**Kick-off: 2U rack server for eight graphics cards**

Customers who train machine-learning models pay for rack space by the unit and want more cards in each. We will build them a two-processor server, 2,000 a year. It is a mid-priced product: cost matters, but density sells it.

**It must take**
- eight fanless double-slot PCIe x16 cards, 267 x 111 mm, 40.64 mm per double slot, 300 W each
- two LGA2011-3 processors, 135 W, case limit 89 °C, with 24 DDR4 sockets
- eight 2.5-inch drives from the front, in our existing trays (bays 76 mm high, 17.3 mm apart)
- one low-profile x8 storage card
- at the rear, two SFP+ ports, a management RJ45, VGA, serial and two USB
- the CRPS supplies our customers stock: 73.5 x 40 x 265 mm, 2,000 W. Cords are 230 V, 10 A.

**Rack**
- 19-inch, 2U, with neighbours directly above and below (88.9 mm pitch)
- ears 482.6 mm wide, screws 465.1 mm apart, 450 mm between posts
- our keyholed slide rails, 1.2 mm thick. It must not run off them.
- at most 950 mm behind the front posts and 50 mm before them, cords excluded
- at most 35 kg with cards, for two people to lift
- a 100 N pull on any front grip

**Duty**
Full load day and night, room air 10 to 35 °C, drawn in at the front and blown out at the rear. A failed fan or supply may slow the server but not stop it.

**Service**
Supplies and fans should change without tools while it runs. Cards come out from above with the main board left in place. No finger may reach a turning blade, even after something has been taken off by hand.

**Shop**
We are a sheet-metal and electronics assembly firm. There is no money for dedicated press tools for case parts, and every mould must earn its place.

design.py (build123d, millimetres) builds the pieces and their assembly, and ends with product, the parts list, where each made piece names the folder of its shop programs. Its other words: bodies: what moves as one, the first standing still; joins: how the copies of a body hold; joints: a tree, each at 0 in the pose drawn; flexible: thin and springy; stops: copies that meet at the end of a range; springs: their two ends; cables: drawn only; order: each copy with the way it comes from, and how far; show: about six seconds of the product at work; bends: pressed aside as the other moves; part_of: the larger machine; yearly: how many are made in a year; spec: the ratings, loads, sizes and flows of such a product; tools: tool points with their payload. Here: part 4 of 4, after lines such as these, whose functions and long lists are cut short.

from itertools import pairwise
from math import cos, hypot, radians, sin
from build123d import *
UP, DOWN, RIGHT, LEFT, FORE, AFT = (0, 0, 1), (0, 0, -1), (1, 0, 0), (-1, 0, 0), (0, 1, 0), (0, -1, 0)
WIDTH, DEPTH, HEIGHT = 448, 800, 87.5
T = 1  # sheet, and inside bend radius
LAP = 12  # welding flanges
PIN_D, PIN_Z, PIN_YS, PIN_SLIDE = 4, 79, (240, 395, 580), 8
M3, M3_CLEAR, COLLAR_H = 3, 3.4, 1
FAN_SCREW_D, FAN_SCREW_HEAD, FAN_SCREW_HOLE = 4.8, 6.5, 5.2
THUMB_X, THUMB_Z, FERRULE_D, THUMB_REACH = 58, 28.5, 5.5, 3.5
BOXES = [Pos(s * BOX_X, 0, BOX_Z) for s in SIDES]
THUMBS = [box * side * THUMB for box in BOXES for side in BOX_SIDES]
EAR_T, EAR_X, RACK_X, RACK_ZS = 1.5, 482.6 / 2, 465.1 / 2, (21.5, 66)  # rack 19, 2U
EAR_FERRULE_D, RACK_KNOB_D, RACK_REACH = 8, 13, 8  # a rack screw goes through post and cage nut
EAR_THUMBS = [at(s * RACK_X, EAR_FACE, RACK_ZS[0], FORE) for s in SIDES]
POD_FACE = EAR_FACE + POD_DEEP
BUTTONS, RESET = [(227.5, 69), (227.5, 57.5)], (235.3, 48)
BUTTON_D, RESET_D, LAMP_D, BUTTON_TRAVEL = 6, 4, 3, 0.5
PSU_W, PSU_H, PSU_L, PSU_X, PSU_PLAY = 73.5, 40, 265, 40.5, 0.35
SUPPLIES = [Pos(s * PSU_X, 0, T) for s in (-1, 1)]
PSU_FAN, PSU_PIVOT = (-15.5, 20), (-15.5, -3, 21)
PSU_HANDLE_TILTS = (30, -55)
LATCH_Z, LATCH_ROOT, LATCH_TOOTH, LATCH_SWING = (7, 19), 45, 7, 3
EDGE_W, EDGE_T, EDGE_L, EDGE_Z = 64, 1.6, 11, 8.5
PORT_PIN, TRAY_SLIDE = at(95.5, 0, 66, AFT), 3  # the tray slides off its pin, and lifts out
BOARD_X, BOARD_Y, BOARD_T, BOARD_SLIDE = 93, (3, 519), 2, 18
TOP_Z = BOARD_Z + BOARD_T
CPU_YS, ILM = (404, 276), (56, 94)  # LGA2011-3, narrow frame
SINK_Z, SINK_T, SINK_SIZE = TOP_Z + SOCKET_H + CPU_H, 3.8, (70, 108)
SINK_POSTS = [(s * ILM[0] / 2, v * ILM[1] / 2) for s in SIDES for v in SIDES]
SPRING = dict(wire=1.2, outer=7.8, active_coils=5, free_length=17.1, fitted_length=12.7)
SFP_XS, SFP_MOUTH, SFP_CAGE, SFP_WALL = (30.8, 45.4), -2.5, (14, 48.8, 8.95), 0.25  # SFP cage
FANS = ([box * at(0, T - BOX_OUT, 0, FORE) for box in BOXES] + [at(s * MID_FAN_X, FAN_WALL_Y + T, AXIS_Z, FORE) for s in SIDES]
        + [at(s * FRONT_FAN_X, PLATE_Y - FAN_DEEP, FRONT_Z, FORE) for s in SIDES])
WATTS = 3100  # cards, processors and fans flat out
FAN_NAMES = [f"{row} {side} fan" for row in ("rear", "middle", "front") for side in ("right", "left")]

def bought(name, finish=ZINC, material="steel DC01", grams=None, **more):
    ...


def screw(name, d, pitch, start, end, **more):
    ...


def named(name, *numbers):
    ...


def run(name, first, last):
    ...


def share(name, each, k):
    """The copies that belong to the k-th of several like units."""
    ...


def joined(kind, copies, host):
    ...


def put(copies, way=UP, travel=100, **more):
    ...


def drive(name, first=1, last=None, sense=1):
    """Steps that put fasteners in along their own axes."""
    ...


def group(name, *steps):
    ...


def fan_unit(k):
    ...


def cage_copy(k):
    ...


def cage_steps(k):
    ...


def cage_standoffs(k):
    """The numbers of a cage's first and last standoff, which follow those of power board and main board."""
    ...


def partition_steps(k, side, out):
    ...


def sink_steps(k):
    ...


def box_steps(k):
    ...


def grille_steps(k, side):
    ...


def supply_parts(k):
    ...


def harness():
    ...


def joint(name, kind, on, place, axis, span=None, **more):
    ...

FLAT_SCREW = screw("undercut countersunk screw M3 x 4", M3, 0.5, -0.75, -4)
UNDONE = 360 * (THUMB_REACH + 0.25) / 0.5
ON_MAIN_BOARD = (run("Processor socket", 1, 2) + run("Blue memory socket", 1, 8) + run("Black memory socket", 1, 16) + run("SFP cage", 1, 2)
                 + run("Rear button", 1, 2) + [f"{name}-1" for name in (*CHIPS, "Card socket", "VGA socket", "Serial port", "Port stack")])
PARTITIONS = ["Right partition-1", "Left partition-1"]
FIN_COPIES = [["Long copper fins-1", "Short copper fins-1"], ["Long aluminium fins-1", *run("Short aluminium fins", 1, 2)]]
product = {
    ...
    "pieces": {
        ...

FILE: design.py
        "Lifting strap": bought("hook-and-loop strap 13 x 170", "white fabric", "fabric"),
        "EMI finger": bought("adhesive beryllium copper EMI finger 5 x 8", "copper", "phosphor bronze", 0.1, flexible=True),
        "Bay finger": bought("adhesive beryllium copper EMI finger 5 x 14 x 0.1", "copper", "phosphor bronze", 0.06, flexible=True),
        "Fan dam": bought("self-adhesive flame-retardant foam strip 15 x 37", "dark grey foam", "foam"),
        "Air dam": bought("self-adhesive flame-retardant foam strip 10 x 25", "dark grey foam", "foam"),
        **{name: bought("adhesive-lined grommet strip for 1 mm sheet", "black rubber", "rubber EPDM")
           for name in ("Window grommet", "Notch grommet", "Frame grommet", "Apron grommet")},
        "Thumbscrew ferrule": bought("floating captive panel screw M3, blue cap"),
        "Thumbscrew": screw("floating captive panel screw M3, blue cap", M3, 0.5, -T, -T - THUMB_REACH, finish="#5f86d6 plastic", grams=2),
        "Rack screw ferrule": bought("floating captive panel screw M5", "aluminium", grams=4),
        "Rack screw": screw("floating captive panel screw M5", 5, 0.8, -2 * EAR_T, -2 * EAR_T - RACK_REACH, finish="aluminium", grams=8, hosted=True),
        "Rail stud": bought("shoulder rivet 4, shoulder 5.5 x 1.3", set=True), "Cage stud": bought("shoulder rivet 4, shoulder 5.5 x 1.8", set=True),
        **{name: bought("self-clinching flush pin 4 x 3.5") for name in ("Cover pin", "Tray pin")},
        # Machine screws have a nylon locking patch, which is not drawn
        "Jack screw": screw("D-sub jack screw M3 x 5", M3, 0.5, 0, -5, finish="nickel"),
        **{name: FLAT_SCREW for name in ("Frame screw", "Cage screw", "Housing screw")},
        "Case screw": screw("undercut countersunk screw M3 x 3.5", M3, 0.5, -0.75, -3.5),
        "Plate screw": screw("undercut countersunk screw M3 x 6", M3, 0.5, -0.75, -6),
        **{name: bought("countersunk blind rivet 3 x 5", set=True, grams=0.3) for name in ("Rivet", "Plug rivet")},
        "Floor rivet": bought("countersunk blind rivet 3 x 6", set=True, grams=0.3),
        "Tail screw": screw("shoulder screw M3, shoulder 4 x 2.2", M3, 0.5, 0, -5),
        "Fan screw": screw("countersunk self-tapping fan screw 4.8 x 12", FAN_SCREW_D, -1.6, -1, -12),
        "Sink screw": screw("heat sink shoulder screw M4, shoulder 5 x 19", 4, 0.7, 0, -4.5, finish="nickel", grams=4),
        **{name: {"bought": "ISO7045 M3x5"} for name in ("Board screw", "Riser screw")},
        **{name: {"bought": "ISO7045 M3x4"} for name in ("Backplane screw", "Card screw")},
        **{name: {"bought": "ISO7045 M3x6"} for name in ("Foot screw", "Tray handle screw")},
        "Ear screw": {"bought": "ISO7045 M3x3"}, "Handle screw": {"bought": "ISO7045 M4x10"},
        "Earth screw": {"bought": "ISO7045 M4x6"}, "Earth nut": {"bought": "CLINCH M4"}, "Earth washer": bought("toothed lock washer 4.3 x 8"),
        "Panel screw": {"bought": "TAPPING 2.2x6.5"},
        "Standoff": {"bought": "STANDOFF M3x4"}, "Riser standoff": {"bought": "STANDOFF M3x5"}, "Plate standoff": {"bought": "STANDOFF M3x10"},
    },
    "bodies": {
        "frame": [],
        **{name: [f"Fan rotor-{k}"] for k, name in enumerate(FAN_NAMES, 1)},
        **{f"fan box {k}": [f"Fan box-{k}", f"Fan frame-{k}", *share("Fan box side", 2, k), *share("Rivet", 4, k), *share("Fan screw", 2, k),
                            *share("Thumbscrew ferrule", 2, k), f"Fan guard-{k}", f"Fan plug-{k}", *share("Plug rivet", 2, k), *share("Fan screw", 2, 10 + k)] for k in (1, 2)},
        **{f"thumbscrew {k}": [f"Thumbscrew-{k}"] for k in (1, 2, 3, 4)},
        **{f"{body} {k}": parts for k in (1, 2) for body, parts in (
            ("supply", supply_parts(k)), ("handle", [f"Supply handle-{k}"]), ("latch", [f"Supply latch-{k}", f"Latch lever-{k}"]),
            ("rack screw", [f"Rack screw-{k}"]), ("module", [f"SFP module-{k}"]))},
        "power button": ["Button-1"], "ID button": ["Button-2"], "reset button": ["Reset button-1"],
    },
    "joins": [
        # spot welds; the handle bars are tacked at their ends, and the divider's narrow foot is laser-welded through the floor
        *joined("weld", ["Right rear panel-1", "Left rear panel-1", "Bay divider-1", "Right ear-1", "Left ear-1",
                         *[f"{name}-{k}" for name in ("Corner post", "Bay wall", "Bulkhead", "Drive wall", "Front frame", "Rail catch") for k in (1, 2)]], "Base-1"),
        *[[f"Drive shelf-{k}", f"Drive wall-{n}", "weld"] for k in (1, 2) for n in (1, 2)],
        *[[f"Tail bracket-{k}", cage_copy(k), "weld"] for k in (1, 2, 3, 4)], ["Cover ledge-1", "Front cover-1", "weld"],
        *[j for k in (1, 2) for j in ([f"Front frame-{k}", f"Drive wall-{k}", "weld"], ["Supply stop-1", f"Bay wall-{k}", "weld"])],
        ["Card wall-1", "Riser bracket-1", "weld"], ["Handle bar-1", "Right grille-1", "weld"], ["Handle bar-2", "Left grille-1", "weld"],
        *joined("press", run("Standoff", 1, 4), "Base-1"), *joined("press", run("Standoff", 5, 16), "Board tray-1"), ["Earth nut-1", "Left rear panel-1", "press"],
        *joined("press", run("Cover pin", 1, 6), "Main cover-1"), *joined("press", run("Riser standoff", 1, 2), "Riser bracket-1"),
        *[[f"Thumbscrew ferrule-{k}", f"Fan box side-{k}", "press"] for k in (1, 2, 3, 4)],
        ["Rack screw ferrule-1", "Right ear-1", "press"], ["Rack screw ferrule-2", "Left ear-1", "press"], ["Tray pin-1", "Right rear panel-1", "press"],
        *[j for k in (1, 2) for j in joined("press", share("Plate standoff", 2, k), f"Fan plate-{k}")],
        # self-adhesive strips
        *joined("glue", run("Air dam", 1, 4), "Base-1"), *joined("glue", run("EMI finger", 19, 21), "Card wall-1"),
        *joined("glue", run("EMI finger", 17, 18) + run("Bay finger", 1, 2) + run("Board pad", 1, 16) + ["Apron grommet-1"], "Board tray-1"),
        *[[f"{name}-{n}", host, "glue"] for k, partition in enumerate(PARTITIONS, 1) for name, n, host in (
            ("Window grommet", k, f"Bay wall-{k}"), ("Window grommet", k + 2, partition), ("Fan dam", k, partition), ("Frame grommet", k, f"Front frame-{k}"))],
        *[[f"Notch grommet-{k}", host, "glue"] for k, host in enumerate(["Board tray-1", *run("Fan plate", 1, 2)], 1)],
        # rivets
        *joined("stake", run("Rail stud", 1, 8), "Base-1"),
        *[[f"Rivet-{n + 1}", f"Fan box side-{n // 4 * 2 + n % 2 + 1}", "stake"] for n in range(8)],
        *[[f"Rivet-{n}", host, "stake"] for n, host in enumerate(named("Bay wall", 1, 1, 2, 2) + run("Corner post", 1, 2), 9)],
        *[j for k, partition in enumerate(PARTITIONS, 1) for j in joined("stake", share("Cage stud", 4, k) + share("Floor rivet", 6, k), partition)],
        *[j for k, host in enumerate(run("Fan plug", 1, 2) + run("Fan socket", 1, 2), 1) for j in joined("stake", share("Plug rivet", 2, k), host)],
        # boards and heat sinks; the chips' sinks lie on adhesive thermal pads
        *joined("snap", run("Push pin", 1, 6), "Main board-1"),
        *joined("solder", ON_MAIN_BOARD, "Main board-1"), *joined("solder", run("Supply socket", 1, 2), "Power board-1"),
        *joined("solder", run("Lamp", 1, 4) + run("Push switch", 1, 2) + ["Reset switch-1"], "Control board-1"), ["Card socket-2", "Card riser-1", "solder"],
        *[j for k in (1, 2) for j in joined("solder", FIN_COPIES[k - 1], f"Heat sink base-{k}")],
        ["Chip heat sink-1", "Network chip-1", "glue"], ["Chip heat sink-2", "Chipset-1", "glue"], ["Short heat sink-1", "Management chip-1", "glue"],
        ["Air shroud-1", "Main board-1", "rests"], *[[f"Memory module-{k}", f"Memory latches-{k}", "snap"] for k in range(1, 9)],
        *[j for k in (1, 2, 3, 4) for j in (
            *joined("press", run("Standoff", *cage_standoffs(k)), cage_copy(k)), *joined("snap", share("Riser push pin", 2, k), f"GPU riser-{k}"),
            *joined("glue", [f"Cage liner-{k}", *share("EMI finger", 4, k)], cage_copy(k)),
            *joined("tie", share("Lifting strap", 2, k), cage_copy(k)), [f"Chip heat sink-{k + 2}", f"Switch chip-{k}", "glue"],
            *joined("solder", [f"Switch chip-{k}", *share("GPU socket", 2, k)], f"GPU riser-{k}"))],
    ],

    "joints": [
        *[joint(f"fan box {k}", "slide", "frame", BOXES[k - 1].position, AFT, (0, 40), comes_out=True,
                after={f"thumbscrew {n}": UNDONE for n in (2 * k - 1, 2 * k)}) for k in (1, 2)],
        # A thumbscrew stays in its ferrule; it comes out of the rear panel's thread only
        *[joint(f"thumbscrew {k}", "screw", f"fan box {(k + 1) // 2}", p.position, AFT, (0, UNDONE), pitch=0.5, comes_out=True) for k, p in enumerate(THUMBS, 1)],
        *[joint(name, "hinge", f"fan box {k}" if k < 3 else "frame", p.position, FORE) for k, (name, p) in enumerate(zip(FAN_NAMES, FANS), 1)],
        *[j for k, (p, tilt) in enumerate(zip(SUPPLIES, PSU_HANDLE_TILTS), 1) for j in (
            joint(f"supply {k}", "slide", "frame", p.position, AFT, (0, PSU_L + EDGE_L + 4), comes_out=True, after={f"latch {k}": LATCH_SWING}),
            joint(f"handle {k}", "hinge", f"supply {k}", (p * Pos(PSU_PIVOT)).position, RIGHT, (-90 - tilt, 90 - tilt),
                  holds_by=[f"Supply handle-{k}", f"Power supply-{k}"]),  # the bow springs against its eyes, and is drawn with play
            joint(f"latch {k}", "hinge", f"supply {k}", (p * Pos(PSU_W / 2 - 0.8, LATCH_ROOT, sum(LATCH_Z) / 2)).position, DOWN, (0, LATCH_SWING),
                  flexes=f"Supply latch-{k}"))],
        *[joint(f"rack screw {k}", "screw", "frame", p.position, FORE, (0, 360 * RACK_REACH / 0.8), pitch=0.8, hosted=True) for k, p in enumerate(EAR_THUMBS, 1)],
        # A module is latched by its cage's spring tab until its bail is pulled; neither is drawn
        *[joint(f"module {k}", "slide", "frame", (x, SFP_MOUTH, TOP_Z), AFT, (0, 50), comes_out=True) for k, x in enumerate(SFP_XS, 1)],
        *[joint(f"{name} button", "slide", "frame", (x, POD_FACE, z), AFT, (0, BUTTON_TRAVEL)) for name, (x, z) in zip(("power", "ID", "reset"), BUTTONS + [RESET])],
    ],
    "stops": [{"joint": f"supply {k}", "at": 0, "between": [f"Power supply-{k}", "Supply stop-1"]} for k in (1, 2)],
    "bends": [[f"Bay finger-{k}", f"Power supply-{k}"] for k in (1, 2)],

    "springs": [{"copy": f"Sink spring-{k}", "from": ["frame", [x, cpu + y, SINK_Z + SINK_T]], "to": ["frame", [x, cpu + y, SINK_Z + SINK_T + SPRING["fitted_length"]]]}
                for k, (cpu, (x, y)) in enumerate(((cpu, post) for cpu in CPU_YS for post in SINK_POSTS), 1)],
    "cables": harness(),
    # Leads are plugged before a tray, cage or grille covers them; the order doesn't list them
    "order": [
        put("Base-1"), *drive("Rail stud"), put(run("Standoff", 1, 4), DOWN, 10), put("Rail catch-1", LEFT, 15), put("Rail catch-2", RIGHT, 15),
        put(run("Bulkhead", 1, 2) + ["Bay divider-1"]), put(run("Bay wall", 1, 2)), put("Supply stop-1"), put(run("Corner post", 1, 2)),
        group("right panel", put("Right rear panel-1"), put("Tray pin-1", AFT, 10)), put("@right panel", AFT, 20),
        group("left panel", put("Left rear panel-1"), put("Earth nut-1", FORE, 10)), put("@left panel", AFT, 20),
        group("drive cage", put("Drive shelf-1"), put("Drive wall-1", RIGHT, 20), put("Drive wall-2", LEFT, 20), put("Drive shelf-2"),
              put("Front frame-1", RIGHT, 30), put("Front frame-2", LEFT, 30)), put("@drive cage"),
        *[step for k, side in enumerate(("Right", "Left"), 1) for step in (
            group(f"ear {k}", put(f"{side} ear-1"), put([f"Rack screw ferrule-{k}", f"Rack screw-{k}"], FORE, 20)), put(f"@ear {k}", FORE, 50))],
        *drive("Rivet", 9, 14), *drive("Frame screw", 1, 2), put("Earth washer-1", AFT, 10), *drive("Earth screw"),
        put(run("Fan socket", 1, 2), FORE, 20), *drive("Plug rivet", 5, 8),
        put("Window grommet-1", RIGHT, 10), put("Window grommet-2", LEFT, 10), put(run("Frame grommet", 1, 2), AFT, 10),
        *partition_steps(1, "Right", 1), *partition_steps(2, "Left", -1), *drive("Floor rivet"),
        group("power board", put("Power board-1"), put(run("Supply socket", 1, 2), UP, 20)),
        {"put": ["@power board"], "path": [[0, 0, 3], [0, LAP + T, 0], [0, 0, 100]]}, *drive("Board screw", 11, 14),
        put(run("Air dam", 1, 2), LEFT, 15), put(run("Air dam", 3, 4), RIGHT, 15),
        put("Backplane-1", AFT, 20), *drive("Backplane screw"),
        group("main board", put("Main board-1"),
              *[put([copy, f"Memory latches-{k}"], UP, 20) for k, copy in enumerate(run("Blue memory socket", 1, 8) + run("Black memory socket", 1, 16), 1)],
              put([c for c in ON_MAIN_BOARD if "memory" not in c and c not in ("Port stack-1", "SFP cage-2")], UP, 20), put("SFP cage-2", UP, 20),
              put(["Port stack-1", *run("USB tongue", 1, 2)], UP, 20),
              put(run("Backplate", 1, 2), DOWN, 10), *drive("Socket screw"),
              put(run("Chip heat sink", 1, 2) + ["Short heat sink-1"], UP, 20), put(run("Push pin", 1, 6), UP, 25),
              put(run("Processor", 1, 2) + run("Memory module", 1, 8), UP, 40), *sink_steps(1), *sink_steps(2)),
        group("tray", put("Board tray-1"), put(run("Standoff", 5, 16), DOWN, 10), put("Notch grommet-1", RIGHT, 15), put("Apron grommet-1", DOWN, 30),
              put(run("Board pad", 1, 16) + run("EMI finger", 17, 18), UP, 10), put(run("Bay finger", 1, 2), DOWN, 10),
              put("Tray handle-1", AFT, 10), *drive("Tray handle screw"),
              {"put": ["@main board"], "path": [[0, BOARD_SLIDE, 0], [0, 0, 60]]}, *drive("Board screw", 1, 10), *drive("Jack screw")),
        {"put": ["@tray"], "path": [[0, TRAY_SLIDE, 0], [0, 0, 100]]}, *drive("Frame screw", 3, 7),
        group("card holder", put("Riser bracket-1"), put(run("Riser standoff", 1, 2), LEFT, 10), put("Card wall-1", UP, 30), put(run("EMI finger", 19, 21), UP, 10),
              group("card riser", put("Card riser-1"), put("Card socket-2", RIGHT, 20)), put("@card riser", RIGHT, 20), *drive("Riser screw", 21, 22),
              put(["Storage card-1", "Card bracket-1"], RIGHT, 80), *drive("Card screw", 9)), put("@card holder", UP, 50), *drive("Foot screw"),
        group("fan wall", put("Fan wall-1"), fan_unit(3), fan_unit(4), put("Fan wall-2", FORE, 20), *drive("Fan screw", 5, 12)),
        put("@fan wall"), *drive("Frame screw", 8, 11), put("Air shroud-1"),
        *[step for k in (1, 2, 3, 4) for step in cage_steps(k)], *drive("Cage screw"),
        put("Bay bezel-1", FORE, 20), *grille_steps(1, "Right"), *grille_steps(2, "Left"), *drive("Frame screw", 12, 13),
        put(["Right ear plate-1", "Left ear plate-1"], FORE, 30), *drive("Ear screw"),
        group("control board", put("Control board-1"), put(run("Lamp", 1, 4), FORE, 10), put(["Reset switch-1", "Reset button-1"], FORE, 10),
              *[put([f"Push switch-{k}", f"Button-{k}"], FORE, 10) for k in (1, 2)]),
        group("control housing", put("Control housing-1"), put("@control board", AFT, 35), *drive("Panel screw")),
        put("@control housing", FORE, 20), *drive("Housing screw"),
        group("front cover", put("Front cover-1"), put("Cover ledge-1", DOWN, 20)), put("@front cover", UP, 30),
        group("main cover", put("Main cover-1"), *drive("Cover pin")), {"put": ["@main cover"], "path": [[0, -PIN_SLIDE, 0], [0, 0, 30]]},
        *drive("Case screw"), *box_steps(1), *box_steps(2),
        *[put(supply_parts(k) + [f"Supply handle-{k}", f"Supply latch-{k}", f"Latch lever-{k}"], AFT, PSU_L + 20) for k in (1, 2)],
        put(run("SFP module", 1, 2), AFT, 55),
    ],
    "show": [
        {"move": {"power button": BUTTON_TRAVEL}, "seconds": 0.3}, {"move": {"power button": 0}, "light": True, "seconds": 0.3},
        {"move": {name: 1440 for name in FAN_NAMES}, "seconds": 2, "steady": True},
        {"move": {"latch 1": LATCH_SWING, "handle 1": -30}, "seconds": 0.5}, {"move": {"supply 1": 180}, "seconds": 1.2},
        {"move": {"supply 1": 0}, "seconds": 1.2}, {"move": {"latch 1": 0, "handle 1": 0}, "seconds": 0.5},
    ],
    "part_of": "19-inch rack",
    "spec": {
        "size": [2 * EAR_X, None, HEIGHT], "grams": 29500, "volts": 230, "watts": WATTS,
        "mates": [["Right ear-1", "rack 19 2U"], ["Power supply-1", "CRPS"], ["Base-1", "CRPS bay"], ["Supply inlet-1", "C14"], ["Fan frame-1", "fan 80"],
                  ["Fan plate-1", "fan 80 seat"], ["SFP cage-1", "SFP cage"], ["SFP module-1", "SFP module"], ["Port stack-1", "RJ45 jack"],
                  ["Memory module-1", "DIMM"]],
        "swap": {"pull": list(AFT), "grip": "Supply handle-1", "release": "latch 1", "tools": False},
        "air": {"in": list(FORE), "watts": WATTS, "rise": 20},  # of all 132 l/s mixed; flat out, the 37 l/s of a card tunnel warm by 29 K
    },
}
